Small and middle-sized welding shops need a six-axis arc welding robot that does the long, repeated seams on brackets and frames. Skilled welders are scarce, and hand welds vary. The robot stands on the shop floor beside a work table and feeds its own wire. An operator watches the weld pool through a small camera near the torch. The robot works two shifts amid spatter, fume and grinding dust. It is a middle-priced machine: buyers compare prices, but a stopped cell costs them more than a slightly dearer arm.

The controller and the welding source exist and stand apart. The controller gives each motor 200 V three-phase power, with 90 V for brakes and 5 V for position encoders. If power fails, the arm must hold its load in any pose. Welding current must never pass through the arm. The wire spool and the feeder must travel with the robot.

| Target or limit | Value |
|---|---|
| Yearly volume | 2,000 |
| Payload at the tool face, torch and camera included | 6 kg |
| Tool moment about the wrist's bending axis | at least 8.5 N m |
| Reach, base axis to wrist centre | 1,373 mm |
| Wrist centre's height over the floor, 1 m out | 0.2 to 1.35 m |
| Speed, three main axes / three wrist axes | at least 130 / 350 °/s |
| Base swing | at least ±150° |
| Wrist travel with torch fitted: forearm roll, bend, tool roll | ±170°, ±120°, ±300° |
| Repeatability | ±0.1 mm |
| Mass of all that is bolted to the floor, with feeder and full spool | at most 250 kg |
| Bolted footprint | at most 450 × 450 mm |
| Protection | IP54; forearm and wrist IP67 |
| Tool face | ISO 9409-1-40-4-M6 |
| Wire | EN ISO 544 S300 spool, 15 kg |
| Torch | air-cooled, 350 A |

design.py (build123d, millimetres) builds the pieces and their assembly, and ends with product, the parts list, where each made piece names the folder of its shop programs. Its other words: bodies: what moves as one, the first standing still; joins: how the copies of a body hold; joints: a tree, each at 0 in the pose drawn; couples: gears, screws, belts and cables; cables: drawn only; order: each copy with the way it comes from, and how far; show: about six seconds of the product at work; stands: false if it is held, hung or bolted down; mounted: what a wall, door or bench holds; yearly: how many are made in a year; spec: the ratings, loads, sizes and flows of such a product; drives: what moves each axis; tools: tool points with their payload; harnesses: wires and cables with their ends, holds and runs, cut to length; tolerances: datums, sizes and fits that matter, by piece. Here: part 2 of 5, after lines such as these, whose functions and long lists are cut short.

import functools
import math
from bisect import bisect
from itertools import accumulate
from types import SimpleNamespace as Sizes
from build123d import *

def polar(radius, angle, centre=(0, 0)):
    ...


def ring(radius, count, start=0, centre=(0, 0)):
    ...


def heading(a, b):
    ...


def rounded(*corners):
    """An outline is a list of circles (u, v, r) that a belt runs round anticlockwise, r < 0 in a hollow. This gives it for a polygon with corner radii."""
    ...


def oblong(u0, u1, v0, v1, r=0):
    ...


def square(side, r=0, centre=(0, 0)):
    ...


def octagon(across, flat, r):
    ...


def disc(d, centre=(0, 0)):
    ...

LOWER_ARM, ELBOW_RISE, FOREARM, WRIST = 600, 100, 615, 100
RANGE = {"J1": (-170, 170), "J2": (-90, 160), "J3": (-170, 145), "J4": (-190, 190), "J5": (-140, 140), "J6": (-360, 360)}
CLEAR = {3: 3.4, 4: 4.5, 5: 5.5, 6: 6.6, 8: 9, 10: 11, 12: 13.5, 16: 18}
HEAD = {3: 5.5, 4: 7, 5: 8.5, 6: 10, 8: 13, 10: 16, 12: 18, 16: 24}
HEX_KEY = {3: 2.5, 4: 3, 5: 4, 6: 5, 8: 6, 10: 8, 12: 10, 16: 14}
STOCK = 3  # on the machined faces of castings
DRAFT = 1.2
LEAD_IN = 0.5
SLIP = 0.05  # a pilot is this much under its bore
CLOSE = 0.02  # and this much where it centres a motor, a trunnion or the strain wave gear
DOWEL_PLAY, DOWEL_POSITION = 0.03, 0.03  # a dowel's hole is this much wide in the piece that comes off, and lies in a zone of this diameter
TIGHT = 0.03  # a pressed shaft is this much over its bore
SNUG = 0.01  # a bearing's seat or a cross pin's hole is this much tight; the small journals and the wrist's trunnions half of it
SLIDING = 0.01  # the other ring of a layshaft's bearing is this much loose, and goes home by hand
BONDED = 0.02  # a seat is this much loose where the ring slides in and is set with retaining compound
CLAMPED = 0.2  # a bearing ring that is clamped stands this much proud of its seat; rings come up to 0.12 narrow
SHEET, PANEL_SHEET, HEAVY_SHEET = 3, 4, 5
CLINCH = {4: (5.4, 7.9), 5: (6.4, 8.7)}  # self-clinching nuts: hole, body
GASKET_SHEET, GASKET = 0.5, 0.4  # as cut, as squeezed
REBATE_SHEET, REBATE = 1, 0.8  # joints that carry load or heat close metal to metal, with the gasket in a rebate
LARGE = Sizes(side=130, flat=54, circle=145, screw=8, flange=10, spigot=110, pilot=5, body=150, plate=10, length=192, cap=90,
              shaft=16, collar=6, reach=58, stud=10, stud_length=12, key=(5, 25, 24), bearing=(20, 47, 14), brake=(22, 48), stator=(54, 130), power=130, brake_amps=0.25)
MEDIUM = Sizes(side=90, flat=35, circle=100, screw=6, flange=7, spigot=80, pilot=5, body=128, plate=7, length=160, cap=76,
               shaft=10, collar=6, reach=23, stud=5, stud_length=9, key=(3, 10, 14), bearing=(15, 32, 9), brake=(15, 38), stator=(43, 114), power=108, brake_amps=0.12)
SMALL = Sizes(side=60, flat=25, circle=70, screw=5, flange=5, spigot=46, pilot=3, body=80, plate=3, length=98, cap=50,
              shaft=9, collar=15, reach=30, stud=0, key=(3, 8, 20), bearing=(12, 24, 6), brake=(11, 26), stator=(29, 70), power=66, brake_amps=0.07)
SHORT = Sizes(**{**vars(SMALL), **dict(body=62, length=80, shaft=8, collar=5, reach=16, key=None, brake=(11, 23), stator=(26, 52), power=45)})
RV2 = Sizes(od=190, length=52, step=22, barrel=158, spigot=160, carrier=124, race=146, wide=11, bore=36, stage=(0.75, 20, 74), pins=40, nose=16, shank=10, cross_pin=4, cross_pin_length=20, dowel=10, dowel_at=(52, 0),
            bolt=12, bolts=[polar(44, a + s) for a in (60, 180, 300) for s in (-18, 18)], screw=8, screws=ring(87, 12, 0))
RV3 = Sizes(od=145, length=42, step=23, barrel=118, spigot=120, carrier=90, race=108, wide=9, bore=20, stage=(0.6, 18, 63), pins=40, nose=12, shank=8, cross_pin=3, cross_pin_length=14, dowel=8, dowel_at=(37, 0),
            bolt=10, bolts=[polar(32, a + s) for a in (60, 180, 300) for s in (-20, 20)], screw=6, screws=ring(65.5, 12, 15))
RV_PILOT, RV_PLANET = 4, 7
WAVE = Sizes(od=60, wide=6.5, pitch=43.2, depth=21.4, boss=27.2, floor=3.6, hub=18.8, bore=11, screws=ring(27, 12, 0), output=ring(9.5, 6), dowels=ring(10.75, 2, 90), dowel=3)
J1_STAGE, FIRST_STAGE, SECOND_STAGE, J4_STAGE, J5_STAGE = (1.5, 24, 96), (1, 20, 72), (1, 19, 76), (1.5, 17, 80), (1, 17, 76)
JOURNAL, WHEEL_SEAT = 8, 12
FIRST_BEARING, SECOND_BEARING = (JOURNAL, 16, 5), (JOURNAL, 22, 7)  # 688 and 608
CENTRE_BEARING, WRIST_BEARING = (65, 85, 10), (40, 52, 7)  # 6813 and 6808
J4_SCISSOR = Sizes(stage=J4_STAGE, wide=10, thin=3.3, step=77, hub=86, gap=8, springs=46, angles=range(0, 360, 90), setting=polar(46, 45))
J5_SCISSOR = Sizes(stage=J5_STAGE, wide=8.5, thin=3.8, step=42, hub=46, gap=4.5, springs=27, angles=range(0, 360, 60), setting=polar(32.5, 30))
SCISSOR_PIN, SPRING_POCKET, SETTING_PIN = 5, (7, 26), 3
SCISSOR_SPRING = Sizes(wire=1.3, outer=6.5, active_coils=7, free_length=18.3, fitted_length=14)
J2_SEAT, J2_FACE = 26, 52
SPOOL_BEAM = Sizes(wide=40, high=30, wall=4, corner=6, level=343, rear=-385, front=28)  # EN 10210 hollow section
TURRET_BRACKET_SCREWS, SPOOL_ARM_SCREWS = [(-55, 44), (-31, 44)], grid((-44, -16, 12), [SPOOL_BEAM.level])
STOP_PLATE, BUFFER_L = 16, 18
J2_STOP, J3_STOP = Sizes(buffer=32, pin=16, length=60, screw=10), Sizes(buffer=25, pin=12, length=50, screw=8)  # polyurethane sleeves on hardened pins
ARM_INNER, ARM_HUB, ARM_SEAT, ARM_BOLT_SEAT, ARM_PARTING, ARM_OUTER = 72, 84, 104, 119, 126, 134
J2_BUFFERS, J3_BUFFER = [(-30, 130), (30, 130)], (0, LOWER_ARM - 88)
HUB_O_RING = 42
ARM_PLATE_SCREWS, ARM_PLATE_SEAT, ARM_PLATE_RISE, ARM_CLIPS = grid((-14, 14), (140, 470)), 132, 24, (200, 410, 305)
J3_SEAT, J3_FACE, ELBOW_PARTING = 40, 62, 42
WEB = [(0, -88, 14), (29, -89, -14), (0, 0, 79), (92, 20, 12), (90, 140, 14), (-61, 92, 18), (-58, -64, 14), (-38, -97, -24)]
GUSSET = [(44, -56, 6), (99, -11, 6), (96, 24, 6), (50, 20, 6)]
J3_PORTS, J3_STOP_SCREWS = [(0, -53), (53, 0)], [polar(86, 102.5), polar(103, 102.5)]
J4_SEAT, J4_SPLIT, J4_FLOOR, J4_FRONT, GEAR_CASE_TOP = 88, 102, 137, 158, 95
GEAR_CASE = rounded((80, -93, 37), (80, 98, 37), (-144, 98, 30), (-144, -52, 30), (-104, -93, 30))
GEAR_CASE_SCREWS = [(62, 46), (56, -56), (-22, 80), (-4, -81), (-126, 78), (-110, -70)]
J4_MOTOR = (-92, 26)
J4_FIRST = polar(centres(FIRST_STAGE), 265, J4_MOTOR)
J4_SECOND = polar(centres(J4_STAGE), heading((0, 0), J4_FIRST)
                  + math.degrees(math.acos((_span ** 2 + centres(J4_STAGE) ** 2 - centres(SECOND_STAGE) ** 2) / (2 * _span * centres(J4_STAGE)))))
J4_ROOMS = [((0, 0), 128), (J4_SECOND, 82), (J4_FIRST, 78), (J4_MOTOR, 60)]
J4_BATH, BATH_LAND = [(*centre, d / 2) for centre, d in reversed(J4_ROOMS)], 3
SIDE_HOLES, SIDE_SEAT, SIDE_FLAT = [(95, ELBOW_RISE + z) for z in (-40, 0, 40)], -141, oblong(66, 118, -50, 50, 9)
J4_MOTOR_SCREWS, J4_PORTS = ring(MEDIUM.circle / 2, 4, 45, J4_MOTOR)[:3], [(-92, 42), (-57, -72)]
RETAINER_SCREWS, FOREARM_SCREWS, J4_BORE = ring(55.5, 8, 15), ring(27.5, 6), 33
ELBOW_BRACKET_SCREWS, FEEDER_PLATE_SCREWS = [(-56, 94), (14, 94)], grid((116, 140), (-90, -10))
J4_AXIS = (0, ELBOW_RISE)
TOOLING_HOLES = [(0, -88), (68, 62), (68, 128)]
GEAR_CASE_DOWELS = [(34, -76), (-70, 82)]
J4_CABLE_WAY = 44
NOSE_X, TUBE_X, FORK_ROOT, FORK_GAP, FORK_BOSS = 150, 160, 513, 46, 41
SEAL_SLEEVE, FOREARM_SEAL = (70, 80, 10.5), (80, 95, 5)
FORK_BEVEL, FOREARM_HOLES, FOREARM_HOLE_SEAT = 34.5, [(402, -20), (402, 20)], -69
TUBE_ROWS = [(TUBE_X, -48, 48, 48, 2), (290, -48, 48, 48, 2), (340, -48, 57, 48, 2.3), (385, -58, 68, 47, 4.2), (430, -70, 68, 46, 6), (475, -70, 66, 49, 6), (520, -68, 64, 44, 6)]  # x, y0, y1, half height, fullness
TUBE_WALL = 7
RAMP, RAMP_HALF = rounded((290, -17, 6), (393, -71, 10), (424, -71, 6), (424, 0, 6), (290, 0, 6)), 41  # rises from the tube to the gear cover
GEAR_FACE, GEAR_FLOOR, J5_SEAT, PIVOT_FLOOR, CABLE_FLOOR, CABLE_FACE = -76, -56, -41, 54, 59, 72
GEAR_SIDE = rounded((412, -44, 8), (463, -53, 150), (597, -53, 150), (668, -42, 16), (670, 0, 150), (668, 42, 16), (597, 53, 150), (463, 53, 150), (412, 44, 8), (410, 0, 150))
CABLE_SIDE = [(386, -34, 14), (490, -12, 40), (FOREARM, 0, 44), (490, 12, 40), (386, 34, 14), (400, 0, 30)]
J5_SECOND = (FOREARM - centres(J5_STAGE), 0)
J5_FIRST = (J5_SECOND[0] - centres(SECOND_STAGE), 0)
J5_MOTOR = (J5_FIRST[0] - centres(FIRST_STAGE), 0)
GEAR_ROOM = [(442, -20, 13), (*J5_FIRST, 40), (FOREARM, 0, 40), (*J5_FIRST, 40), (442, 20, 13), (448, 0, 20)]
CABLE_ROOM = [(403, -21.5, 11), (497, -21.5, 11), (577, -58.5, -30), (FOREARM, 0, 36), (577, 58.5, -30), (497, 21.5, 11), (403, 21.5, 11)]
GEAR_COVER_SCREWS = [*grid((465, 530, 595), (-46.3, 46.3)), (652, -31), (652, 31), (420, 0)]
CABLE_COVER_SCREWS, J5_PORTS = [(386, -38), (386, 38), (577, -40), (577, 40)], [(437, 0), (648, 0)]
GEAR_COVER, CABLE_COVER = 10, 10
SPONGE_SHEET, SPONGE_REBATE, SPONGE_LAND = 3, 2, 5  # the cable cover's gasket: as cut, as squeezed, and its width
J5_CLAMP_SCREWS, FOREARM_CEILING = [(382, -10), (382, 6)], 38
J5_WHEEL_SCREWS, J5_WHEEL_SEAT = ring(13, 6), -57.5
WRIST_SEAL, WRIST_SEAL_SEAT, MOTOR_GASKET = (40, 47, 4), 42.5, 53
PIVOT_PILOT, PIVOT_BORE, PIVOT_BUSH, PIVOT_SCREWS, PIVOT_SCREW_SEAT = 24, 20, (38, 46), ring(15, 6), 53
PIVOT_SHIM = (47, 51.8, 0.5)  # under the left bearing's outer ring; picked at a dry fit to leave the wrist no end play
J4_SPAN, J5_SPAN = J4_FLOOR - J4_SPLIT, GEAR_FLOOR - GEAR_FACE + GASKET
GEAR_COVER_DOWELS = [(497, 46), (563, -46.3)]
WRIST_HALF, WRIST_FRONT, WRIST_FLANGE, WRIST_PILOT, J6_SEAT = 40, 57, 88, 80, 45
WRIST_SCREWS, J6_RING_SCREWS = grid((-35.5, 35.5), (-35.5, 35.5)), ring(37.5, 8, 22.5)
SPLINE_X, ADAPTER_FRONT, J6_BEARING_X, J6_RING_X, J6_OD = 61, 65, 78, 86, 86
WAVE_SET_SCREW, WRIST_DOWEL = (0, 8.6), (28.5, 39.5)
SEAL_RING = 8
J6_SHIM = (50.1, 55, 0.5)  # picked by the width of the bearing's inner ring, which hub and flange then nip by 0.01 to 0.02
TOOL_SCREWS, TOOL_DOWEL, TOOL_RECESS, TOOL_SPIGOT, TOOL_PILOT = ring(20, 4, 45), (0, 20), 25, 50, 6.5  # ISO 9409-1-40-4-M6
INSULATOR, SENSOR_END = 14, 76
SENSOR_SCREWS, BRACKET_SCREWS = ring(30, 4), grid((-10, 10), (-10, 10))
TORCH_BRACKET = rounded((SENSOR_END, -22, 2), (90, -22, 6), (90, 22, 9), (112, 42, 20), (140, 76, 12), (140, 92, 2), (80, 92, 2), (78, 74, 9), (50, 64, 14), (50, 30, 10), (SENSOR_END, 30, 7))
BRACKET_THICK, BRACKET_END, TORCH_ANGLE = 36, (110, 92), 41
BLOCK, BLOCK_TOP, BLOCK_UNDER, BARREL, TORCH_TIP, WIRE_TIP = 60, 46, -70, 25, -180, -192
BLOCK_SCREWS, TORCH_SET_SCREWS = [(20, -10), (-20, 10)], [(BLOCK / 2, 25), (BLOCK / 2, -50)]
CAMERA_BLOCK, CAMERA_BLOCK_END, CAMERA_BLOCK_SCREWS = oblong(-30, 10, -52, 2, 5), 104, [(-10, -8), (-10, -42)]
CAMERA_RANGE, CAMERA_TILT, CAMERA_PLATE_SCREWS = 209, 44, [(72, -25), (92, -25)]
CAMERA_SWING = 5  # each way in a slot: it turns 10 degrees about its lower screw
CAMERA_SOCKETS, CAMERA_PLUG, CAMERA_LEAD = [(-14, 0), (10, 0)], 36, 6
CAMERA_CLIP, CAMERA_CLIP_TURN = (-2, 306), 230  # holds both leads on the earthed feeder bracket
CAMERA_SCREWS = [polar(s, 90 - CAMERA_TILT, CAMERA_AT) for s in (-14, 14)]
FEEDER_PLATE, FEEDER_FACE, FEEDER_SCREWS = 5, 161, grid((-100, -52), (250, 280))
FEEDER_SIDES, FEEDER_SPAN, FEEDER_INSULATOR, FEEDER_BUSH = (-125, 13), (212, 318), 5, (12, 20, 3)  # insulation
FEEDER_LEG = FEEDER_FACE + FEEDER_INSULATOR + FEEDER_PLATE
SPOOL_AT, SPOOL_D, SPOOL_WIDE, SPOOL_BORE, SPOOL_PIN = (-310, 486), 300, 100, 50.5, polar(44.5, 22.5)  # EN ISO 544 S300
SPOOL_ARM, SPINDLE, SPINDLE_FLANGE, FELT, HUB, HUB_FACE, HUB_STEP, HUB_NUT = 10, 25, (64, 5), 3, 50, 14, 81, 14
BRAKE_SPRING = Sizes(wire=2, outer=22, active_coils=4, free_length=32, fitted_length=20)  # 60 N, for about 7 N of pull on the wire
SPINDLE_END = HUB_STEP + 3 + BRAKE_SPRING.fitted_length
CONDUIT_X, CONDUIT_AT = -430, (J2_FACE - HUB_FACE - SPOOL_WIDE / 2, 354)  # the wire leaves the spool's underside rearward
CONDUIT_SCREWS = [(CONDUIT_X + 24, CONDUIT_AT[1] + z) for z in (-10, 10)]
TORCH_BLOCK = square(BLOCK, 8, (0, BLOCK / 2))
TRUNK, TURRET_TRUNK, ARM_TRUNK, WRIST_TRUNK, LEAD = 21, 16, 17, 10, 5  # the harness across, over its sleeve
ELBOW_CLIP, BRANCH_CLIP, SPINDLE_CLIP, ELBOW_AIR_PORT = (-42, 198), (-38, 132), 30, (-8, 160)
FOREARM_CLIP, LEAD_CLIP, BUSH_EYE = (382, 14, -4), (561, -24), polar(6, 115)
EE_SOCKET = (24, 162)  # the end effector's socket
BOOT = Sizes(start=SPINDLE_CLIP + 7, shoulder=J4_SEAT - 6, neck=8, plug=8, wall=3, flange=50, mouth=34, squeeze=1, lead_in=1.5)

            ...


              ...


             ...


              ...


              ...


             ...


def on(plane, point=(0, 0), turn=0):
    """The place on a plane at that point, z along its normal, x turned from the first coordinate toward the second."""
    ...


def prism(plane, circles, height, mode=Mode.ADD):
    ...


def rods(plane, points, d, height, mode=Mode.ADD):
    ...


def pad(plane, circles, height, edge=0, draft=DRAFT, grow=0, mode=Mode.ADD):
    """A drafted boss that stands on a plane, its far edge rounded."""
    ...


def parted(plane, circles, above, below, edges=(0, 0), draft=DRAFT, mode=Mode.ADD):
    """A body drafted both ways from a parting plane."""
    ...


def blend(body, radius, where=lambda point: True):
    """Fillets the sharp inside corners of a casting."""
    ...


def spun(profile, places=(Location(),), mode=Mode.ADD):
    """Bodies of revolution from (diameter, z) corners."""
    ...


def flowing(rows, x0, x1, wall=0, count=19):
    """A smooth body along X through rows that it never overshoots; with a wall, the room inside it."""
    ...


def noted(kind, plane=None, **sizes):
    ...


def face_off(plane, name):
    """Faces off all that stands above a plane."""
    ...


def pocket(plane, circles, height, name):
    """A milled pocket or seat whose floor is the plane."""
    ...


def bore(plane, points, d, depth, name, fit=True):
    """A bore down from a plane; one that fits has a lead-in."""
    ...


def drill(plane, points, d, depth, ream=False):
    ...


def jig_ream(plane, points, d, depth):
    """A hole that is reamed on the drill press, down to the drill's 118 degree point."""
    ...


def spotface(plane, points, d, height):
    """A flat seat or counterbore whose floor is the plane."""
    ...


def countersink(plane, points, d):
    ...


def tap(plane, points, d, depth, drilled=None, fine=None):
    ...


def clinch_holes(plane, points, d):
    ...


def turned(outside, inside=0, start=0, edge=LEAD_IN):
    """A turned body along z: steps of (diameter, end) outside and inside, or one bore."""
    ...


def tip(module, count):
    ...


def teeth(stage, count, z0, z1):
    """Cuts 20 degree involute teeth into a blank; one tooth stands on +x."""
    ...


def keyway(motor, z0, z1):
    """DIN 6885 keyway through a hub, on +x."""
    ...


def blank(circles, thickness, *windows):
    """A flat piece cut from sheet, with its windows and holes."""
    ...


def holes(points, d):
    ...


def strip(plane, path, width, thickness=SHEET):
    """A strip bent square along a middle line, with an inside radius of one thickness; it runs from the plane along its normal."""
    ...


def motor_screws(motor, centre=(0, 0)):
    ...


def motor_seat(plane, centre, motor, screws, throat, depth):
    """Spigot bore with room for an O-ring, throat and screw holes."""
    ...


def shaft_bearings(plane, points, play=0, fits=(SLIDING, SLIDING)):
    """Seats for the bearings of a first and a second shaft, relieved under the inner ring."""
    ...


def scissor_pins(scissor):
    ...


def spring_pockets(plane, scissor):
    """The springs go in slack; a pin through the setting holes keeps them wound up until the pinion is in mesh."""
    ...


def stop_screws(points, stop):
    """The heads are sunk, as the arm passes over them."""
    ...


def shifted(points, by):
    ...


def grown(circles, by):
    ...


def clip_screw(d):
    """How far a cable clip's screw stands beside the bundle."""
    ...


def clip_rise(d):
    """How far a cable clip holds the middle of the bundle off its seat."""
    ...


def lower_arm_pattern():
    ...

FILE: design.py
def make_lower_arm():
    with BuildPart() as arm:
        add(lower_arm_pattern())
        pocket(right(ARM_HUB), disc(200), 18, "J2 hub face")
        pocket(right(ARM_HUB), oblong(-92, 92, 330, 692, 11), 6, "elbow side")
        for centre, reducer in (((0, 0), RV2), ((0, LOWER_ARM), RV3)):
            bore(right(ARM_HUB), [centre], reducer.barrel + 4, ARM_SEAT - ARM_HUB - 2, "reducer room", fit=False)
            bore(right(ARM_SEAT - 2), [centre], reducer.carrier + SLIP, 2, "carrier pilot")
            bore(right(ARM_SEAT), [centre], HUB_O_RING + 4, 1.6, "O-ring seat", fit=False)
            drill(right(ARM_SEAT), shifted(reducer.bolts, centre), CLEAR[reducer.bolt], 20)
            bore(right(ARM_SEAT), shifted([reducer.dowel_at], centre), reducer.dowel, ARM_BOLT_SEAT - ARM_SEAT + 1, "dowel hole")
            bore(left(ARM_OUTER), [centre], reducer.carrier, ARM_OUTER - ARM_BOLT_SEAT, "bolt recess", fit=False)
            tap(left(ARM_BOLT_SEAT), [centre], 6, 10, ARM_BOLT_SEAT - ARM_SEAT)  # grease inlet, on the reducer's output side
        pocket(right(ARM_INNER), oblong(-49, 49, 111, 149, 12), 3, "buffer pad")
        jig_ream(right(ARM_INNER), J2_BUFFERS, J2_STOP.pin - TIGHT, J2_STOP.length - BUFFER_L)
        jig_ream(right(ARM_HUB), [J3_BUFFER], J3_STOP.pin - TIGHT, J3_STOP.length - BUFFER_L)
        for z in sorted({z for _, z in ARM_PLATE_SCREWS}):
            pocket(left(ARM_PLATE_SEAT), oblong(-34, 34, z - 30, z + 30, 11), 3, "cable plate seat")
        tap(left(ARM_PLATE_SEAT), ARM_PLATE_SCREWS, 6, 11)
    return arm.part


def make_arm_cable_plate():
    (z0, z1), foot = sorted({z for _, z in ARM_PLATE_SCREWS}), ARM_PLATE_SEAT + SHEET / 2
    high = ARM_OUTER + ARM_PLATE_RISE - SHEET / 2
    with BuildPart() as plate:
        strip(front(-28), [(foot, z0 - 10), (foot, z0 + 20), (high, z0 + 20), (high, z1 - 20), (foot, z1 - 20), (foot, z1 + 10)], 56)
        drill(left(foot + SHEET / 2), ARM_PLATE_SCREWS, CLEAR[6], SHEET + 1)
        clinch_holes(left(high + SHEET / 2), [(clip_screw(ARM_TRUNK), z) for z in ARM_CLIPS], 5)
    return plate.part


# ================================================================ elbow
def elbow_casing_pattern():
    with BuildPart() as body:
        parted(left(ELBOW_PARTING), oblong(J4_SEAT - 6, J4_SPLIT + 6, 6, 198, 5), 50, 190)
        prism(front(70), shifted(rounded((80, -95, 37), (80, 99, 37), (-143, 97, 30), (-143, -52, 30), (-104, -93, 30)), J4_AXIS), 50, Mode.INTERSECT)
        parted(left(ELBOW_PARTING), WEB, J3_FACE + STOCK - ELBOW_PARTING, ELBOW_PARTING - J3_SEAT + STOCK, (5, 3))
        pad(right(ELBOW_PARTING), oblong(62, 92, 26, 40, 5), 110, 2)  # stiffening rib
        blend(body, 5)
        parted(left(ELBOW_PARTING), GUSSET, 14, 3.5, (3, 2))
    return body.part


def make_elbow_casing():
    with BuildPart() as casing:
        add(elbow_casing_pattern())
        pocket(left(J3_FACE), oblong(-95, 80, -118, 170, 11), STOCK + 1, "J3 reducer face")
        pocket(left(J3_FACE), disc(206), 20, "way for the buffer")
        bore(left(J3_FACE), [(0, 0)], RV3.spigot, RV_PILOT + 1.6, "J3 reducer spigot")
        bore(left(J3_FACE - RV_PILOT - 1.6), [(0, 0)], 90, 5, "planet room", fit=False)
        drill(left(J3_FACE), TOOLING_HOLES, 7, 27)
        tap(left(J3_FACE), RV3.screws, 6, 15)
        tap(left(J3_FACE), J3_STOP_SCREWS, J3_STOP.screw, 14)
        pocket(right(J3_SEAT), rounded((-95, -62, 11), (60, -62, 11), (60, 160, 11), (-95, 160, 11)), STOCK + 1, "J3 motor seat")
        motor_seat(right(J3_SEAT), (0, 0), MEDIUM, motor_screws(MEDIUM), 44, 13)
        tap(right(J3_SEAT), J3_PORTS, 6, 10, 18)
        tap(right(J3_SEAT), ELBOW_BRACKET_SCREWS, 6, 12)
        tap(right(J3_SEAT), [(SPINDLE_CLIP, ELBOW_RISE + clip_screw(WRIST_TRUNK))], 5, 12)
        pocket(right(SIDE_SEAT), shifted(SIDE_FLAT, J4_AXIS), 4, "side seat")
        tap(right(SIDE_SEAT), SIDE_HOLES, 6, 7, 8.6)
        face_off(front(J4_SPLIT), "gear case face")
        bore(front(J4_SPLIT), [J4_AXIS], 52, 8, "spindle seal")
        bore(front(J4_SPLIT - 8), [J4_AXIS], J4_CABLE_WAY, 14, "cable way", fit=False)
        shaft_bearings(front(J4_SPLIT), shifted([J4_FIRST, J4_SECOND], J4_AXIS))
        tap(front(J4_SPLIT), shifted(GEAR_CASE_SCREWS[:2], J4_AXIS), 6, 15.6, 17.2)
        tap(front(J4_SPLIT), shifted(GEAR_CASE_SCREWS[2:], J4_AXIS), 6, 23)
        drill(front(J4_SPLIT), shifted(GEAR_CASE_DOWELS, J4_AXIS), 6, 9, ream=True)
        motor = shifted([J4_MOTOR], J4_AXIS)[0]
        pocket(rear(J4_SEAT), oblong(motor[0] - 66, motor[0] + 47, motor[1] - 47, motor[1] + 47, 9), 7, "J4 motor seat")
        motor_seat(rear(J4_SEAT), motor, MEDIUM, shifted(J4_MOTOR_SCREWS, J4_AXIS), 30, 14.5)
    return casing.part


def make_j3_stop_plate():
    margin = math.degrees(math.asin(J3_STOP.buffer / 2 / (LOWER_ARM - J3_BUFFER[1]))) + 1
    a0, a1 = -90 - RANGE["J3"][0] + margin, 270 - RANGE["J3"][1] - margin
    with BuildPart() as plate:
        blank(rounded(*[(*polar(r, a), 3) for r, a in ((77, a0), (117, a0), (117, a1), (77, a1))]), STOP_PLATE)
        stop_screws(J3_STOP_SCREWS, J3_STOP)
    return plate.part


def make_elbow_cable_bracket():
    """Stands on the casing's web; its shelf carries the clamp of the J3 loop, its back the air port and the end effector's socket."""
    shelf = ELBOW_CLIP[1] - clip_rise(ARM_TRUNK)
    with BuildPart() as bracket:
        strip(front(-66), [(J3_SEAT - SHEET / 2, 74), (J3_SEAT - SHEET / 2, shelf - SHEET / 2), (72, shelf - SHEET / 2)], 106)
        drill(right(J3_SEAT - SHEET), ELBOW_BRACKET_SCREWS, CLEAR[6], SHEET + 1)
        drill(right(J3_SEAT - SHEET), [ELBOW_AIR_PORT, EE_SOCKET], 21, SHEET + 1)
        drill(right(J3_SEAT - SHEET), [(SPINDLE_CLIP, ELBOW_RISE + clip_screw(WRIST_TRUNK))], CLEAR[5], SHEET + 1)
        clinch_holes(top(shelf), [(ELBOW_CLIP[0] + clip_screw(ARM_TRUNK), 60)], 5)
        clinch_holes(right(J3_SEAT - SHEET), [(BRANCH_CLIP[0] + clip_screw(WRIST_TRUNK), BRANCH_CLIP[1])], 5)
    return bracket.part


def j4_gear_case_pattern():
    with BuildPart() as body:
        parted(front(J4_FRONT - 8), GEAR_CASE, 8 + STOCK, J4_FRONT - 8 - J4_SPLIT + STOCK, (8, 0))
        for k, (centre, d) in enumerate([*J4_ROOMS, ((-64, -6), 40)]):
            pad(front(J4_SPLIT - STOCK), disc(d - 5, centre), J4_FLOOR - J4_SPLIT - k / 2, 3, draft=2, mode=Mode.SUBTRACT)
    return body.part


def make_j4_gear_case():
    with BuildPart() as case:
        add(j4_gear_case_pattern())
        face_off(rear(J4_SPLIT), "joint face")
        for centre, d in J4_ROOMS:
            bore(rear(J4_SPLIT), [centre], d, J4_SPAN + CLAMPED * (centre == (0, 0)), "gear room", fit=False)
        pocket(rear(J4_SPLIT + REBATE), grown(J4_BATH, BATH_LAND + 0.2), REBATE, "gasket rebate")
        bore(rear(J4_FLOOR), [(0, 0)], 100 - SNUG, 13, "crossed roller seat")
        bore(rear(J4_FLOOR + 13), [(0, 0)], 90, 9, "bearing shoulder", fit=False)
        shaft_bearings(rear(J4_FLOOR), [J4_FIRST, J4_SECOND], 0.2)
        tap(rear(J4_FLOOR), RETAINER_SCREWS, 4, 7.2)
        drill(rear(J4_SPLIT), GEAR_CASE_SCREWS, CLEAR[6], J4_FRONT - J4_SPLIT + 1)
        drill(rear(J4_SPLIT), GEAR_CASE_DOWELS, 6 + DOWEL_PLAY, 9, ream=True)
        face_off(front(J4_FRONT), "front")
        bore(front(J4_FRONT), [(0, 0)], *FOREARM_SEAL[1:], "forearm seal")
        tap(front(J4_FRONT), J4_PORTS, 6, 10, 23)
        face_off(top(GEAR_CASE_TOP), "equipment face")
        tap(top(GEAR_CASE_TOP), FEEDER_PLATE_SCREWS, 8, 17)
        pocket(right(SIDE_SEAT), SIDE_FLAT, 4, "side seat")
    return case.part


def make_j4_pinion():
    module, count, _ = FIRST_STAGE
    length = MEDIUM.reach - MEDIUM.collar
    with BuildPart() as pinion:
        turned([(17, length - 8), (tip(module, count), length)], MEDIUM.shaft, edge=0.3)
        teeth(FIRST_STAGE, count, length - 8, length)
        keyway(MEDIUM, 0, length)
    return pinion.part


def make_j5_pinion():
    module, count, _ = FIRST_STAGE
    length = SMALL.reach - SMALL.collar
    with BuildPart() as pinion:
        turned([(tip(module, count), 8), (17, length)], SMALL.shaft, edge=0.3)
        teeth(FIRST_STAGE, count, 0, 8)
        keyway(SMALL, 0, length)
        for side in (rear(-8.5), left(8.5)):
            tap(side, [(0, 11.5)], 3, 5.5)
    return pinion.part


def plain_wheel(stage, width):
    with BuildPart() as wheel:
        turned([(tip(stage[0], stage[2]), width)], WHEEL_SEAT, edge=0.3)
        teeth(stage, stage[2], 0, width)
    return wheel.part


def make_first_wheel():
    return plain_wheel(FIRST_STAGE, 7)


def make_second_wheel():
    return plain_wheel(SECOND_STAGE, 6)


def pinion_shaft(stage, bearing, steps, first_fit=SNUG / 2):
    """A shaft between two bearings; z = 0 is the inner face of the first, and None stands for the pinion."""
    module, count, _ = stage
    k, journal, length = [d for d, _ in steps].index(None), JOURNAL + SNUG / 2, bearing[2] - 0.3
    with BuildPart() as shaft:
        turned([(JOURNAL + first_fit, 0), *[(d or tip(module, count), z) for d, z in steps], (journal, steps[-1][1] + length)], start=-length, edge=0.3)
        teeth(stage, count, steps[k - 1][1], steps[k][1])
    return shaft.part


def make_j4_first_shaft():
    return pinion_shaft(SECOND_STAGE, FIRST_BEARING, [(10, 1), (WHEEL_SEAT + TIGHT, 8), (None, 16.5), (10, J4_SPAN)])


def make_j4_second_shaft():
    return pinion_shaft(J4_STAGE, SECOND_BEARING, [(10, 9.5), (WHEEL_SEAT + TIGHT, 15.5), (None, 30.5), (10, J4_SPAN)])


def make_j5_first_shaft():
    return pinion_shaft(SECOND_STAGE, FIRST_BEARING, [(10, 1), (WHEEL_SEAT + TIGHT, 8), (None, 19.7), (10, J5_SPAN)])


def make_j5_second_shaft():
    """Its inner bearing lies under the J5 wheel, so that one is pressed into the forearm and the journal slides into it."""
    return pinion_shaft(J5_STAGE, SECOND_BEARING, [(10, 0.7), (None, 13.7), (WHEEL_SEAT + TIGHT, 19.7), (10, J5_SPAN)], -SLIDING)


def make_j4_spindle():
    """The hollow output gear; z is the forearm's X."""
    module, _, count = J4_STAGE
    face = J4_FLOOR - J4_SCISSOR.gap
    back = face - J4_SCISSOR.wide
    with BuildPart() as spindle:
        turned([(40, back), (tip(module, count), face), (J4_SCISSOR.step - SLIP, J4_FLOOR), (70 + SNUG, NOSE_X - CLAMPED), (40 - SLIP, NOSE_X + 4)], J4_BORE, start=92)
        teeth(J4_STAGE, count, back, face)
        drill(under(back), FOREARM_SCREWS, CLEAR[6], NOSE_X - back + 1)
        spotface(under(127), FOREARM_SCREWS, 11, 127 - back)
        spring_pockets(top(face), J4_SCISSOR)
    return spindle.part


def scissor_wheel(scissor):
    """Rides on the step of its wheel; z = 0 lies on that wheel, and the bearing's inner ring keeps it there."""
    module, _, count = scissor.stage
    with BuildPart() as wheel:
        turned([(tip(module, count), scissor.thin), (scissor.hub, scissor.gap - 0.1)], scissor.step, edge=0.2)
        teeth(scissor.stage, count, 0, scissor.thin)
        drill(top(scissor.thin), scissor_pins(scissor), SCISSOR_PIN, scissor.thin + 1)
        drill(top(scissor.thin), [scissor.setting], SETTING_PIN, scissor.thin + 1)
    return wheel.part


def make_j4_scissor_wheel():
    return scissor_wheel(J4_SCISSOR)


def make_j5_scissor_wheel():
    return scissor_wheel(J5_SCISSOR)


def coil(spring):
    return make_ring(spring.outer - 2 * spring.wire, spring.outer, spring.fitted_length)

def make_scissor_spring():
    return coil(SCISSOR_SPRING)


def make_seal_sleeve():
    """The hardened, ground track of the forearm seal."""
    inner, outer, length = SEAL_SLEEVE
    with BuildPart() as track:
        turned([(outer, length)], inner)
    return track.part


def boot_bends(body):
    return body.edges().filter_by(GeomType.CIRCLE).filter_by_position(Axis.Z, BOOT.start + 1, BOOT.shoulder - 1)


def spindle_boot_core():
    end = BOOT.shoulder + BOOT.plug
    with BuildPart() as core:
        spun([(0, BOOT.start), (WRIST_TRUNK, BOOT.start), (WRIST_TRUNK, BOOT.start + BOOT.neck), (BOOT.mouth, BOOT.shoulder - BOOT.wall), (BOOT.mouth, end), (0, end)])
        fillet(boot_bends(core), BOOT.wall / 2)
    return core.part


def make_spindle_boot():
    """Shuts the forearm behind the hollow spindle. Its neck is sealed onto the harness and lies against the clip, which keeps its plug in the elbow casing; z is the forearm's X."""
    neck, plug, rim, end = WRIST_TRUNK + 2 * BOOT.wall, J4_CABLE_WAY + BOOT.squeeze, BOOT.shoulder - BOOT.wall, BOOT.shoulder + BOOT.plug
    with BuildPart() as boot:
        spun([(0, BOOT.start), (neck, BOOT.start), (neck, BOOT.start + BOOT.neck), (BOOT.mouth + 2 * BOOT.wall, rim), (BOOT.flange, rim), (BOOT.flange, BOOT.shoulder),
              (plug, BOOT.shoulder), (plug, end - BOOT.lead_in), (plug - BOOT.lead_in, end), (0, end)])
        fillet(boot_bends(boot), BOOT.wall / 2)
        add(spindle_boot_core(), mode=Mode.SUBTRACT)
    return boot.part


def make_bearing_retainer():
    """The second shaft's bearing passes its rim on the way in."""
    with BuildPart() as retainer:
        blank(disc(122), 4, disc(90))
        drill(top(4), RETAINER_SCREWS, CLEAR[4], 5)
        countersink(top(4), RETAINER_SCREWS, 9)
    return retainer.part


def make_gear_case_gasket():
    with BuildPart() as gasket:
        blank(grown(J4_BATH, BATH_LAND), REBATE_SHEET, J4_BATH)
    return gasket.part


# ================================================================ forearm and wrist
@functools.cache
def forearm_pattern():
    with BuildPart() as cheeks:
        pad(left(GEAR_FACE - 5), GEAR_SIDE, 44, 4, draft=0)
        pad(right(CABLE_FACE + 5), CABLE_SIDE, 40, 4, draft=0)
        parted(top(0), oblong(300, 720, GEAR_FACE - STOCK - 1, CABLE_FACE + STOCK + 1, 8), 60, 60, mode=Mode.INTERSECT)
    with BuildPart() as bosses:
        for side in (right(FORK_GAP + 3), left(-FORK_GAP - 3)):
            pad(side, disc(66, (FOREARM, 0)), FORK_GAP + 3 - FORK_BOSS, draft=25)
        parted(top(0), oblong(FORK_ROOT, 720, -FORK_BOSS - 0.1, FORK_BOSS + 0.1, 8), 60, 60, draft=-DRAFT, mode=Mode.SUBTRACT)
    with BuildPart() as bevels:  # room for the tool at both ends of J5
        parted(top(0), oblong(FORK_ROOT - 40, 720, -FORK_GAP, FORK_GAP, 8), 60, 60, draft=-DRAFT)
        far, near = [polar(s, RANGE["J5"][1], (FORK_ROOT, FORK_BEVEL)) for s in (70, -20)]
        prism(left(-60), rounded((far[0], -far[1], 0), (near[0], -near[1], 0), (*near, 0), (*far, 0)), 120, Mode.SUBTRACT)
    with BuildPart() as body:
        add(flowing(TUBE_ROWS, TUBE_X, TUBE_ROWS[-1][0]))
        add(cheeks.part)
        parted(top(0), RAMP, RAMP_HALF, RAMP_HALF, (4, 4))
        parted(top(0), oblong(FORK_ROOT, 720, -FORK_GAP, FORK_GAP, 8), 60, 60, draft=-DRAFT, mode=Mode.SUBTRACT)
        add(bevels.part, mode=Mode.SUBTRACT)
        add(bosses.part)
        spun([(0, NOSE_X - STOCK - 1), (86, NOSE_X - STOCK + 0.5), (86, TUBE_X - 3), (94, TUBE_X - 1), (94, TUBE_X + 5), (0, TUBE_X + 5)], [on(front(0))])
    return body.part


@functools.cache
def forearm_cores():
    with BuildPart() as core:
        add(flowing(TUBE_ROWS, 176, 394, TUBE_WALL, 13))
        rods(front(105), [(0, 0)], J4_BORE, 80)
        prism(left(J5_SEAT + STOCK), oblong(370, 508, -FOREARM_CEILING, FOREARM_CEILING, 12), 80)
        prism(top(FOREARM_CEILING), oblong(368, 412, -26, 26, 6), 12, Mode.SUBTRACT)  # seat of the cable clamp
        prism(left(0), rounded((391, -33.5, 11), (507.5, -33.5, 11), (507.5, 33.5, 11), (391, 33.5, 11), (390, 0, 60)), 120)
        prism(left(CABLE_FLOOR + STOCK), [(480, 0, 27), (FOREARM, 0, 27)], 60)
        rods(left(PIVOT_FLOOR + STOCK), [(FOREARM, 0)], 53, 60)
        pad(left(-120), GEAR_ROOM, 120 + GEAR_FLOOR - STOCK, 3, draft=0, grow=-STOCK)
        rods(left(-70), [(FOREARM, 0)], 38, 140)
        parted(top(0), oblong(110, 720, -110, 110, 8), 60, 60, mode=Mode.INTERSECT)
    return [core.part]


def make_forearm():
    pivot = [(FOREARM, 0)]
    with BuildPart() as arm:
        add(forearm_pattern())
        add(forearm_cores(), mode=Mode.SUBTRACT)
        face_off(right(GEAR_FACE), "gear cover face")
        pocket(right(GEAR_FLOOR), GEAR_ROOM, GEAR_FLOOR - GEAR_FACE, "gear room")
        shaft_bearings(right(GEAR_FLOOR), [J5_FIRST, J5_SECOND], fits=(SLIDING, -SNUG))
        bore(right(GEAR_FLOOR), [J5_MOTOR], SMALL.spigot, 18, "motor spigot")
        tap(right(GEAR_FLOOR), motor_screws(SMALL, J5_MOTOR), SMALL.screw, 19)
        tap(right(GEAR_FACE), GEAR_COVER_SCREWS, 5, 13)
        drill(right(GEAR_FACE), GEAR_COVER_DOWELS, 4, 7, ream=True)
        pocket(right(FOREARM_HOLE_SEAT), oblong(384, 410, -54, 54, 11), 4, "equipment seat")
        tap(right(FOREARM_HOLE_SEAT), FOREARM_HOLES, 6, 9)
        face_off(left(CABLE_FACE), "cable cover face")
        pocket(left(CABLE_FLOOR), CABLE_ROOM, CABLE_FACE - CABLE_FLOOR, "cable room")
        bore(left(CABLE_FLOOR), pivot, 61, CABLE_FLOOR - PIVOT_FLOOR, "room for the loop", fit=False)
        tap(left(CABLE_FLOOR), [(LEAD_CLIP[0], LEAD_CLIP[1] + clip_screw(LEAD))], 5, 8)
        tap(left(CABLE_FACE), CABLE_COVER_SCREWS, 6, 13.5)
        pocket(left(J5_SEAT), square(62, 10.5, J5_MOTOR), STOCK + 1, "J5 motor seat")
        pocket(left(J5_SEAT - REBATE), disc(MOTOR_GASKET + 1, J5_MOTOR), REBATE, "gasket rebate")
        for side, floor, shim in ((right(0), -GEAR_FLOOR, 0), (left(0), PIVOT_FLOOR, PIVOT_SHIM[2])):
            shoulder = floor - WRIST_BEARING[2] - shim
            bore(side.offset(floor), pivot, WRIST_BEARING[1] + BONDED, floor - shoulder, "wrist bearing")
            bore(side.offset(shoulder), pivot, WRIST_SEAL[1], shoulder - WRIST_SEAL_SEAT, "wrist seal")
            bore(side.offset(WRIST_SEAL_SEAT), pivot, 43, 2.5, "seal shoulder", fit=False)
        face_off(rear(NOSE_X), "spindle face")
        spigot(rear(NOSE_X), SEAL_SLEEVE[0] + 2 * TIGHT, 100, SEAL_SLEEVE[2], "sleeve seat")
        bore(rear(NOSE_X), [(0, 0)], 40, 5.6, "spindle pilot")
        tap(rear(NOSE_X), FOREARM_SCREWS, 6, 15)
        spotface(top(FOREARM_CEILING + 6), J5_CLAMP_SCREWS, 9, 5)
        drill(top(FOREARM_CEILING + 6), J5_CLAMP_SCREWS, CLEAR[4], 8)
    return arm.part


def spigot(plane, d, clear, depth, name):
    """Mills round a spigot that ends on the plane."""
    spun([(d, -depth), (clear, -depth), (clear, 0), (d - 2 * LEAD_IN, 0), (d, -LEAD_IN)], [on(plane)], Mode.SUBTRACT)
    noted("spigot", plane, d=d, clear=clear, depth=depth, name=name)


def gear_cover_pattern():
    with BuildPart() as body:
        pad(top(-2), GEAR_SIDE, GEAR_COVER + 2, 2.5, draft=3)
    return body.part


def make_gear_cover():
    with BuildPart() as cover:
        add(gear_cover_pattern())
        face_off(under(0), "joint face")
        shaft_bearings(under(0), [J5_FIRST, J5_SECOND], 0.2)
        drill(under(0), GEAR_COVER_SCREWS, CLEAR[5], GEAR_COVER + 1)
        drill(under(0), GEAR_COVER_DOWELS, 4 + DOWEL_PLAY, 5.5, ream=True)
        spotface(top(GEAR_COVER - 1.5), GEAR_COVER_SCREWS, 10, 2)
        spotface(top(GEAR_COVER - 1.5), J5_PORTS, 12, 2)
        tap(top(GEAR_COVER - 1.5), J5_PORTS, 6, GEAR_COVER + 2)
    return cover.part


def cable_cover_pattern():
    with BuildPart() as body:
        pad(top(-2), CABLE_SIDE, CABLE_COVER + 2, 6, draft=3)
    return body.part


def make_cable_cover():
    """Closes metal to metal. Its soft gasket is squeezed by ten times what the cover bows between the four screws."""
    with BuildPart() as cover:
        add(cable_cover_pattern())
        face_off(under(0), "joint face")
        pocket(under(CABLE_COVER - 3.5), CABLE_ROOM, CABLE_COVER - 3.5, "cable room")
        pocket(under(SPONGE_REBATE), grown(CABLE_ROOM, SPONGE_LAND + 0.2), SPONGE_REBATE, "gasket rebate")
        drill(under(0), CABLE_COVER_SCREWS, CLEAR[6], CABLE_COVER - 2)
        for x, y in CABLE_COVER_SCREWS:
            pocket(top(4), [(x, y, 5.5), (x, y + math.copysign(12, y), 5.5)], CABLE_COVER - 4, "screw seat")
    return cover.part


def make_gear_cover_gasket():
    with BuildPart() as gasket:
        blank(GEAR_SIDE, GASKET_SHEET, GEAR_ROOM, *holes(GEAR_COVER_SCREWS, CLEAR[5]), *holes(GEAR_COVER_DOWELS, 4.5))
    return gasket.part


def make_cable_cover_gasket():
    """Closed-cell nitrile sponge, about 0.12 MPa when squeezed by a third."""
    with BuildPart() as gasket:
        blank(grown(CABLE_ROOM, SPONGE_LAND), SPONGE_SHEET, CABLE_ROOM)
    return gasket.part


def make_motor_gasket():
    with BuildPart() as gasket:
        blank(disc(MOTOR_GASKET), REBATE_SHEET, disc(SMALL.spigot + 0.4))
    return gasket.part


def make_wrist_gasket():
    with BuildPart() as gasket:
        blank(square(WRIST_FLANGE - 1, 40), REBATE_SHEET, disc(WRIST_PILOT + 0.4))
    return gasket.part


def make_j5_cable_clamp():
    leg = FOREARM_CLIP[1] + clip_rise(WRIST_TRUNK)
    with BuildPart() as clamp:
        strip(front(373), [(-18, FOREARM_CEILING - SHEET / 2), (leg + SHEET / 2, FOREARM_CEILING - SHEET / 2), (leg + SHEET / 2, -10)], 17)
        clinch_holes(top(FOREARM_CEILING), J5_CLAMP_SCREWS, 4)
        clinch_holes(left(leg + SHEET), [(FOREARM_CLIP[0], FOREARM_CLIP[2] + clip_screw(WRIST_TRUNK))], 5)
    return clamp.part


def make_j5_wheel():
    """The output gear with its trunnion; z is the wrist's Y."""
    module, _, count = J5_STAGE
    face = GEAR_FLOOR - J5_SCISSOR.gap
    back = face - J5_SCISSOR.wide
    with BuildPart() as wheel:
        turned([(tip(module, count), face), (J5_SCISSOR.step - SLIP, GEAR_FLOOR), (WRIST_BEARING[0] + SNUG / 2, -WRIST_HALF - 1.2), (36, -WRIST_HALF), (14 - SLIP, 3 - WRIST_HALF)], start=back, edge=0.3)
        teeth(J5_STAGE, count, back, face)
        drill(under(back), J5_WHEEL_SCREWS, CLEAR[5], 1 - WRIST_HALF - back)
        spotface(under(J5_WHEEL_SEAT), J5_WHEEL_SCREWS, 9.5, J5_WHEEL_SEAT - back)
        spring_pockets(top(face), J5_SCISSOR)
    return wheel.part


def make_hollow_pivot():
    """The left trunnion, piloted and screwed to the wrist like the right one; its heads are sunk clear of the J6 lead. z is the wrist's Y."""
    end = PIVOT_FLOOR + 2
    with BuildPart() as pivot:
        turned([(PIVOT_PILOT - CLOSE, WRIST_HALF), (36, WRIST_HALF + 1.2), (WRIST_BEARING[0] + SNUG / 2, PIVOT_FLOOR), (43, end)], PIVOT_BORE, start=WRIST_HALF - 5, edge=0.3)
        drill(top(end), PIVOT_SCREWS, CLEAR[3], end - WRIST_HALF + 1)
        spotface(top(PIVOT_SCREW_SEAT), PIVOT_SCREWS, 6, end - PIVOT_SCREW_SEAT)
    return pivot.part


def make_pivot_bush():
    """Grips the J6 lead in the hollow pivot, so that it turns with the wrist. The slit that lets it go round the lead isn't drawn."""
    with BuildPart() as bush:
        blank(disc(PIVOT_BORE + 0.6), PIVOT_BUSH[1] - PIVOT_BUSH[0], disc(LEAD, BUSH_EYE))
    return bush.part


def wrist_housing_pattern():
    with BuildPart() as body:
        parted(left(0), rounded((-47, -41, 24), (50, -41, 5), (50, 41, 5), (-47, 41, 24)), WRIST_HALF + 2, WRIST_HALF + 2, (3.5, 3.5), draft=1.5)
        parted(left(0), oblong(36, WRIST_FRONT + STOCK, -45, 45, 6), WRIST_FLANGE / 2, WRIST_FLANGE / 2, (4, 4), draft=1.5)
        blend(body, 5)
    return body.part


def wrist_housing_cores():
    with BuildPart() as core:
        parted(left(0), oblong(-39, 100, -32.5, 32.5, 9), 32, 32, (7, 7))
    return [core.part]


def make_wrist_housing():
    with BuildPart() as housing:
        add(wrist_housing_pattern())
        add(wrist_housing_cores(), mode=Mode.SUBTRACT)
        face_off(front(WRIST_FRONT), "flange face")
        bore(front(WRIST_FRONT), [(0, 0)], WRIST_FLANGE + 3, REBATE, "gasket rebate", fit=False)
        bore(front(WRIST_FRONT - REBATE), [(0, 0)], WRIST_PILOT, WRIST_FRONT - J6_SEAT + REBATE, "adapter pilot")
        drill(front(WRIST_FRONT), [WRIST_DOWEL], 4, 6, ream=True)
        tap(front(WRIST_FRONT), WRIST_SCREWS, 5, 19)
        for side in (right(-WRIST_HALF), left(WRIST_HALF)):
            pocket(side, oblong(-62, 35, -56, 56, 11), 4, "pivot face")
        bore(right(-WRIST_HALF), [(0, 0)], 14, 4, "wheel pilot")
        tap(right(-WRIST_HALF), J5_WHEEL_SCREWS, 5, 10)
        bore(left(WRIST_HALF), [(0, 0)], PIVOT_PILOT, 9, "pivot pilot")
        tap(left(WRIST_HALF), PIVOT_SCREWS, 3, 9.5)
    return housing.part


def make_j6_adapter():
    """Carries the J6 motor and the circular spline; z is the wrist's X, here and in the next four pieces."""
    with BuildPart() as adapter:
        prism(top(J6_SEAT), square(WRIST_FLANGE, 9), ADAPTER_FRONT - J6_SEAT)
        bore(top(ADAPTER_FRONT), [(0, 0)], 66, 3.2, "housing pilot")
        bore(top(ADAPTER_FRONT - 3.2), [(0, 0)], WAVE.od + CLOSE, ADAPTER_FRONT - 3.2 - SPLINE_X + WAVE.wide, "circular spline")
        bore(top(SPLINE_X - WAVE.wide), [(0, 0)], SHORT.spigot, 10, "motor spigot")
        tap(top(SPLINE_X - WAVE.wide), WAVE.screws, 3, 6.5)
        tap(top(ADAPTER_FRONT), J6_RING_SCREWS, 3, 7.5)
        drill(top(ADAPTER_FRONT), WRIST_SCREWS, CLEAR[5], 10)
        spigot(under(J6_SEAT), WRIST_PILOT - SLIP, 122, WRIST_FRONT - J6_SEAT, "pilot")
        tap(under(J6_SEAT), motor_screws(SHORT), SHORT.screw, 9)
        pocket(under(J6_SEAT + REBATE), disc(MOTOR_GASKET + 1), REBATE, "gasket rebate")
        drill(under(WRIST_FRONT), [WRIST_DOWEL], 4, 5, ream=True)
    return adapter.part


def make_j6_bearing_housing():
    with BuildPart() as housing:
        end = J6_RING_X - CLAMPED
        turned([(66 - CLOSE, ADAPTER_FRONT), (J6_OD, end)], [(61, J6_BEARING_X), (66 - SNUG, J6_RING_X - 1.2), (69.8, end)], start=ADAPTER_FRONT - 2, edge=0.3)
        drill(top(end), J6_RING_SCREWS, CLEAR[3], 22)
    return housing.part


def make_j6_seal_ring():
    with BuildPart() as seal_ring:
        turned([(J6_OD, J6_RING_X + SEAL_RING)], [(61, J6_RING_X + 2.5), (63, J6_RING_X + SEAL_RING)], start=J6_RING_X, edge=0.8)
        drill(top(J6_RING_X + SEAL_RING), J6_RING_SCREWS, CLEAR[3], SEAL_RING + 1)
    return seal_ring.part


def make_j6_hub():
    """Flexspline, web and tool flange close metal to metal. The flange's pin centres them, so the two dowels that back up the screws have play."""
    shoulder = J6_BEARING_X - J6_SHIM[2]
    with BuildPart() as hub:
        turned([(55, shoulder), (50 + SNUG, J6_RING_X)], [(45, SPLINE_X + WAVE.depth), (WAVE.bore, J6_RING_X)], start=shoulder - 2, edge=0.4)
        drill(top(J6_RING_X), WAVE.output, CLEAR[3], 5)
        drill(top(J6_RING_X), WAVE.dowels, WAVE.dowel + SLIP, 5, ream=True)
    return hub.part


def make_tool_flange():
    with BuildPart() as flange:
        turned([(WAVE.bore - CLOSE, J6_RING_X), (55, WRIST - TOOL_PILOT), (TOOL_SPIGOT, WRIST)], start=J6_RING_X - 6.5)  # its pin centres hub and flexspline
        tap(under(J6_RING_X), WAVE.output, 3, 5, 5.9)
        drill(under(J6_RING_X), WAVE.dowels, WAVE.dowel, 5.2, ream=True)
        bore(top(WRIST), [(0, 0)], TOOL_RECESS, TOOL_PILOT, "tool recess")
        tap(top(WRIST), TOOL_SCREWS, 6, 9.5)
        drill(top(WRIST), [TOOL_DOWEL], 6, 7, ream=True)
    return flange.part


def make_flexspline_washer():
    with BuildPart() as washer:
        blank(disc(WAVE.boss), SHEET)
        drill(top(SHEET), WAVE.output, CLEAR[3], SHEET + 1)
    return washer.part


# ================================================================ torch mount, camera mount, feeder plate and spool holder
def make_insulator():
    """No screw joins its two sides, so the welding current can't reach the wrist."""
    with BuildPart() as insulator:
        turned([(TOOL_RECESS - 0.1, 0), (74, INSULATOR)], start=-3)
        drill(top(INSULATOR), TOOL_SCREWS, CLEAR[6], INSULATOR + 1)
        spotface(top(5), TOOL_SCREWS, 13, INSULATOR - 5)
        tap(top(INSULATOR), SENSOR_SCREWS, 5, INSULATOR + 2)
        drill(under(0), [TOOL_DOWEL], 6, 7, ream=True)
    return insulator.part


def make_torch_bracket():
    with BuildPart() as bracket:
        prism(top(-BRACKET_THICK / 2), TORCH_BRACKET, BRACKET_THICK)
        drill(front(90), BRACKET_SCREWS, CLEAR[5], 15)
        tap(left(BRACKET_END[1]), [polar(math.hypot(*p), heading((0, 0), p) + TORCH_ANGLE, (BRACKET_END[0], 0)) for p in BLOCK_SCREWS], 6, 13)
    return bracket.part


def make_torch_block():
    with BuildPart() as block:
        prism(top(BLOCK_UNDER), TORCH_BLOCK, BLOCK_TOP - BLOCK_UNDER)
        drill(top(BLOCK_TOP), [(0, BLOCK / 2)], BARREL, BLOCK_TOP - BLOCK_UNDER + 1, ream=True)
        drill(left(BLOCK), BLOCK_SCREWS, CLEAR[6], BLOCK + 1)
        spotface(left(BLOCK - 10), BLOCK_SCREWS, 11, 10)
        tap(left(BLOCK), CAMERA_BLOCK_SCREWS, 6, 12)
        tap(front(BLOCK / 2), TORCH_SET_SCREWS, 8, 21)
    return block.part


def make_camera_block():
    with BuildPart() as block:
        prism(left(BLOCK), CAMERA_BLOCK, CAMERA_BLOCK_END - BLOCK)
        drill(left(CAMERA_BLOCK_END), CAMERA_BLOCK_SCREWS, CLEAR[6], CAMERA_BLOCK_END - BLOCK + 1)
        spotface(left(BLOCK + 36), CAMERA_BLOCK_SCREWS, 11, 8)
        tap(rear(-BLOCK / 2), CAMERA_PLATE_SCREWS, 5, 11)
    return block.part


def make_camera_plate():
    pivot, clamp = CAMERA_SCREWS
    slot = [(*polar(s, -CAMERA_TILT, clamp), CLEAR[5] / 2) for s in (-CAMERA_SWING, CAMERA_SWING)]
    with BuildPart() as plate:
        blank(rounded((62, -40, 5), (135, -40, 10), (165, -76, 10), (204, -30, 10), (165, 12, 10), (62, 12, 5)), 4, slot, *holes([*CAMERA_PLATE_SCREWS, pivot], CLEAR[5]))
    return plate.part


def make_feeder_bracket():
    z, x = ELBOW_RISE + GEAR_CASE_TOP + FEEDER_PLATE / 2, FEEDER_LEG - FEEDER_PLATE / 2
    with BuildPart() as bracket:
        strip(left(FEEDER_SIDES[0]), [(J4_SPLIT, z), (x, z), (x, FEEDER_SPAN[1])], FEEDER_SIDES[1] - FEEDER_SIDES[0], FEEDER_PLATE)
        drill(top(z + FEEDER_PLATE / 2), FEEDER_PLATE_SCREWS, CLEAR[8], FEEDER_PLATE + 1)
        drill(front(FEEDER_LEG), FEEDER_SCREWS, FEEDER_BUSH[0] + 0.4, FEEDER_PLATE + 1)
        tap(front(FEEDER_LEG), [polar(clip_screw(2 * CAMERA_LEAD), CAMERA_CLIP_TURN, CAMERA_CLIP)], 5, FEEDER_PLATE + 2)
    return bracket.part


def make_feeder_insulator():
    """The whole feeder is at welding potential. This plate and four bushes keep it off the arm."""
    with BuildPart() as plate:
        prism(front(FEEDER_FACE), oblong(*FEEDER_SIDES, *FEEDER_SPAN), FEEDER_INSULATOR)
        drill(rear(FEEDER_FACE), FEEDER_SCREWS, CLEAR[8], FEEDER_INSULATOR + 1)
    return plate.part


def make_spool_arm():
    (x, z), far, level = SPOOL_AT, CONDUIT_X + 10, CONDUIT_AT[1]
    near, low, high = SPOOL_BEAM.front, SPOOL_BEAM.level - SPOOL_BEAM.high / 2, SPOOL_BEAM.level + SPOOL_BEAM.high / 2
    with BuildPart() as arm:
        blank(rounded((near, low, 2), (near, high, 2), (-190, high, 40), (x, z + 62, 33), (far, level + 30, 10), (far, low, 6)), SPOOL_ARM, disc(CLEAR[12], SPOOL_AT))
        drill(top(SPOOL_ARM), SPOOL_ARM_SCREWS, CLEAR[8], SPOOL_ARM + 1)
        tap(top(SPOOL_ARM), CONDUIT_SCREWS, 6, SPOOL_ARM + 2)
    return arm.part


def make_spool_beam():
    """Welded along the spool arm, it takes the side load and twist of the full spool when J1 starts and stops. The arm's screws go in through it."""
    beam, back = SPOOL_BEAM, J2_FACE + SPOOL_ARM
    outline = oblong(back, back + beam.wide, beam.level - beam.high / 2, beam.level + beam.high / 2, beam.corner)
    with BuildPart() as tube:
        prism(front(beam.rear), outline, beam.front - beam.rear)
        prism(front(beam.rear), grown(outline, -beam.wall), beam.front - beam.rear, Mode.SUBTRACT)
        drill(left(back + beam.wide), SPOOL_ARM_SCREWS, HEAD[8] + 2, beam.wide + 1)
    return tube.part


def make_conduit_bracket():
    leg, wall = J2_FACE - SHEET / 2, CONDUIT_X + SHEET / 2
    with BuildPart() as bracket:
        strip(top(CONDUIT_AT[1] - 20), [(CONDUIT_SCREWS[0][0] + 10, leg), (wall, leg), (wall, CONDUIT_AT[0] - 20)], 40)
        drill(right(J2_FACE - SHEET), CONDUIT_SCREWS, CLEAR[6], SHEET + 1)
        drill(rear(CONDUIT_X), [CONDUIT_AT], 21, SHEET + 1)
    return bracket.part


def make_spool_spindle():
    """Its end is the stop of the brake's screw, so the spring alone sets the drag."""
    with BuildPart() as spindle:
        turned([SPINDLE_FLANGE, (SPINDLE - 0.2, HUB_STEP - 2), (16, SPINDLE_END)])
        tap(under(0), [(0, 0)], 12, 24)
        tap(top(SPINDLE_END), [(0, 0)], 10, 20)
    return spindle.part


def make_brake_spring():
    return coil(BRAKE_SPRING)


def make_drag_washer():
    with BuildPart() as washer:
        blank(disc(SPINDLE_FLANGE[0]), FELT, disc(SPINDLE))
    return washer.part


# ================================================================ bought parts
def hexagon(across):
    return [(*p, 0) for p in ring(across / math.sqrt(3), 6)]


def sleeve(outer, inner, z0, z1, places=(Location(),), mode=Mode.ADD):
    spun([(inner, z0), (outer, z0), (outer, z1), (inner, z1)], places, mode)


def round_piece(profile):
    with BuildPart() as piece:
        spun(profile)
    return piece.part


@functools.cache
def make_screw(d, length):
    with BuildPart() as screw:
        spun([(0, -length), (0.8 * d, -length), (d, 0.1 * d - length), (d, 0), (HEAD[d], 0), (HEAD[d], 0.9 * d), (HEAD[d] - 0.2 * d, d), (0, d)])
        prism(top(0.45 * d), hexagon(HEX_KEY[d]), d, Mode.SUBTRACT)
    return screw.part


def make_washer_screw(d, length, outer, thick):
    """A screw with a captive washer; the origin lies under the washer."""
    with BuildPart() as screw:
        sleeve(outer, 0, 0, thick)
        add(Pos(0, 0, thick) * make_screw(d, length))
    return screw.part


@functools.cache
def make_countersunk_screw(d, length):
    with BuildPart() as screw:
        spun([(0, -length), (0.8 * d, -length), (d, 0.1 * d - length), (d, -0.62 * d), (2.24 * d, 0), (0, 0)])
        prism(under(0), hexagon(0.62 * d), 0.45 * d, Mode.SUBTRACT)
    return screw.part


@functools.cache
def make_set_screw(d, length):
    with BuildPart() as screw:
        spun([(0, -length), (0.76 * d, -length), (d, 0.12 * d - length), (d, 0), (0, 0)])
        prism(under(0), hexagon(d / 2), d / 2, Mode.SUBTRACT)
    return screw.part


def make_nut(d, across, height):
    with BuildPart() as nut:
        prism(top(0), hexagon(across), height)
        Hole(d / 2)
    return nut.part


def make_clinch_nut(d):
    shank, body = CLINCH[d]
    return round_piece([(d, -0.9), (shank, -0.9), (shank, 0), (body, 0), (body, 2), (d, 2)])


def make_ring(inner, outer, height):
    return round_piece([(inner, 0), (outer, 0), (outer, height), (inner, height)])


def make_dowel(d, length):
    return round_piece([(0, 0), (d - 0.8, 0), (d, 0.6), (d, length - 0.6), (d - 0.8, length), (0, length)])


def make_spring_pin(d, length):
    with BuildPart() as pin:
        spun([(0.6 * d, 0), (0.9 * d, 0), (d, 0.4), (d, length - 0.4), (0.9 * d, length), (0.6 * d, length)])
        prism(top(0), oblong(0, d, -0.2, 0.2), length, Mode.SUBTRACT)
    return pin.part


def make_end_cap(d, height):
    return round_piece([(0, 0), (d, 0), (d, height - 0.6), (d - 1, height), (d - 4, height), (d - 4, 2), (0, 2)])


def make_insulating_bush():
    shank, flange, thick = FEEDER_BUSH
    return round_piece([(8.2, 0.2 - FEEDER_PLATE), (shank, 0.2 - FEEDER_PLATE), (shank, 0), (flange, 0), (flange, thick), (8.2, thick)])


def make_o_ring(inner, cord):
    section = ring(cord / 2 / math.cos(math.pi / 8), 8, 22.5)  # the round cord is drawn with eight flats
    return round_piece([(inner + cord + 2 * r, z) for r, z in section])


def make_inner_ring(inner, outer, wide):
    race = inner + (outer - inner) / 3
    return round_piece([(inner, 0), (race, 0), (race, 0.25 * wide), (outer - race + inner - 0.1, 0.35 * wide), (outer - race + inner - 0.1, 0.65 * wide), (race, 0.75 * wide), (race, wide), (inner, wide)])

def make_outer_ring(inner, outer, wide):
    race = outer - (outer - inner) / 3
    return round_piece([(race, 0), (outer - 0.6, 0), (outer, 0.3), (outer, wide - 0.3), (outer - 0.6, wide), (race, wide)])


def make_shaft_seal(d, outer, wide):
    shape = [(0.93, 0), (1, 0.1), (1, 0.9), (0.93, 1), (0.72, 1), (0.72, 0.28), (0.36, 0.28), (0.36, 0.95), (0.2, 0.95), (0, 0.72), (0.18, 0.28), (0.2, 0)]
    return round_piece([(d + a * (outer - d), b * wide) for a, b in shape])


def key_outline(motor):
    width, length, at = motor.key
    return [(0, -at + way * (length - width) / 2, width / 2) for way in (-1, 1)]


def make_key(motor):
    with BuildPart() as key:
        prism(front(motor.shaft / 2 - 0.6 * motor.key[0]), key_outline(motor), motor.key[0])
    return key.part


def motor_sockets(motor):
    """The threaded sockets on a motor's +x side: thread, distance from the axis, height."""
    sockets = {"power": (23 if motor is LARGE else 17, motor.side / 2 + 2, motor.power), "encoder": (17, motor.cap / 2 + 2, motor.length - 12)}
    return {**sockets, "brake": (17, motor.side / 2 + 2, 30)} if motor is LARGE else sockets


def socket_boss(d, x, z):
    prism(front(x - 4), square(d + 5, 2, (0, z)), 4)
    rods(front(x), [(0, z)], d, 7)


def lead_channel(motor):
    """The J6 motor's wires lie in it while the motor slides into the wrist."""
    prism(front(motor.side / 2 - 2.5), oblong(-10, 10, motor.power, motor.length), 3, Mode.SUBTRACT)


def make_motor_case(motor):
    inner, outer, wide = motor.bearing
    with BuildPart() as case:
        prism(top(0), square(motor.side, motor.side / 7.5), motor.flange)
        prism(top(motor.flange), octagon(motor.side, motor.flat, 2), motor.body - motor.flange)
        sleeve(motor.spigot - CLOSE, 0, -motor.pilot, 0)
        back, room = motor.body - wide, 0.9 * motor.side
        spun([(0, -motor.pilot), (inner + 0.2, -motor.pilot), (inner + 0.2, 2), (outer, 2), (outer, motor.brake[0]), (room, motor.brake[0]), (room, back), (outer, back), (outer, motor.body), (0, motor.body)], mode=Mode.SUBTRACT)
        rods(top(0), motor_screws(motor), CLEAR[motor.screw], motor.flange, Mode.SUBTRACT)
        if motor.stud:
            for name, socket in motor_sockets(motor).items():
                if name != "encoder":
                    socket_boss(*socket)
        elif motor is SMALL:
            prism(front(motor.side / 2 - 2.5), oblong(-5.5, 5.5, motor.power - 4, motor.power + 4), 3, Mode.SUBTRACT)  # latching socket
        else:
            lead_channel(motor)
    return case.part


def make_motor_stator(motor):
    (z0, z1), d = motor.stator, motor.side
    end = (z1 - z0) / 6
    return round_piece([(0.56 * d, z0), (0.8 * d, z0), (0.8 * d, z0 + end), (0.9 * d, z0 + end), (0.9 * d, z1 - end), (0.8 * d, z1 - end), (0.8 * d, z1), (0.56 * d, z1), (0.56 * d, z1 - end), (d / 2 + 1, z1 - end), (d / 2 + 1, z0 + end), (0.56 * d, z0 + end)])
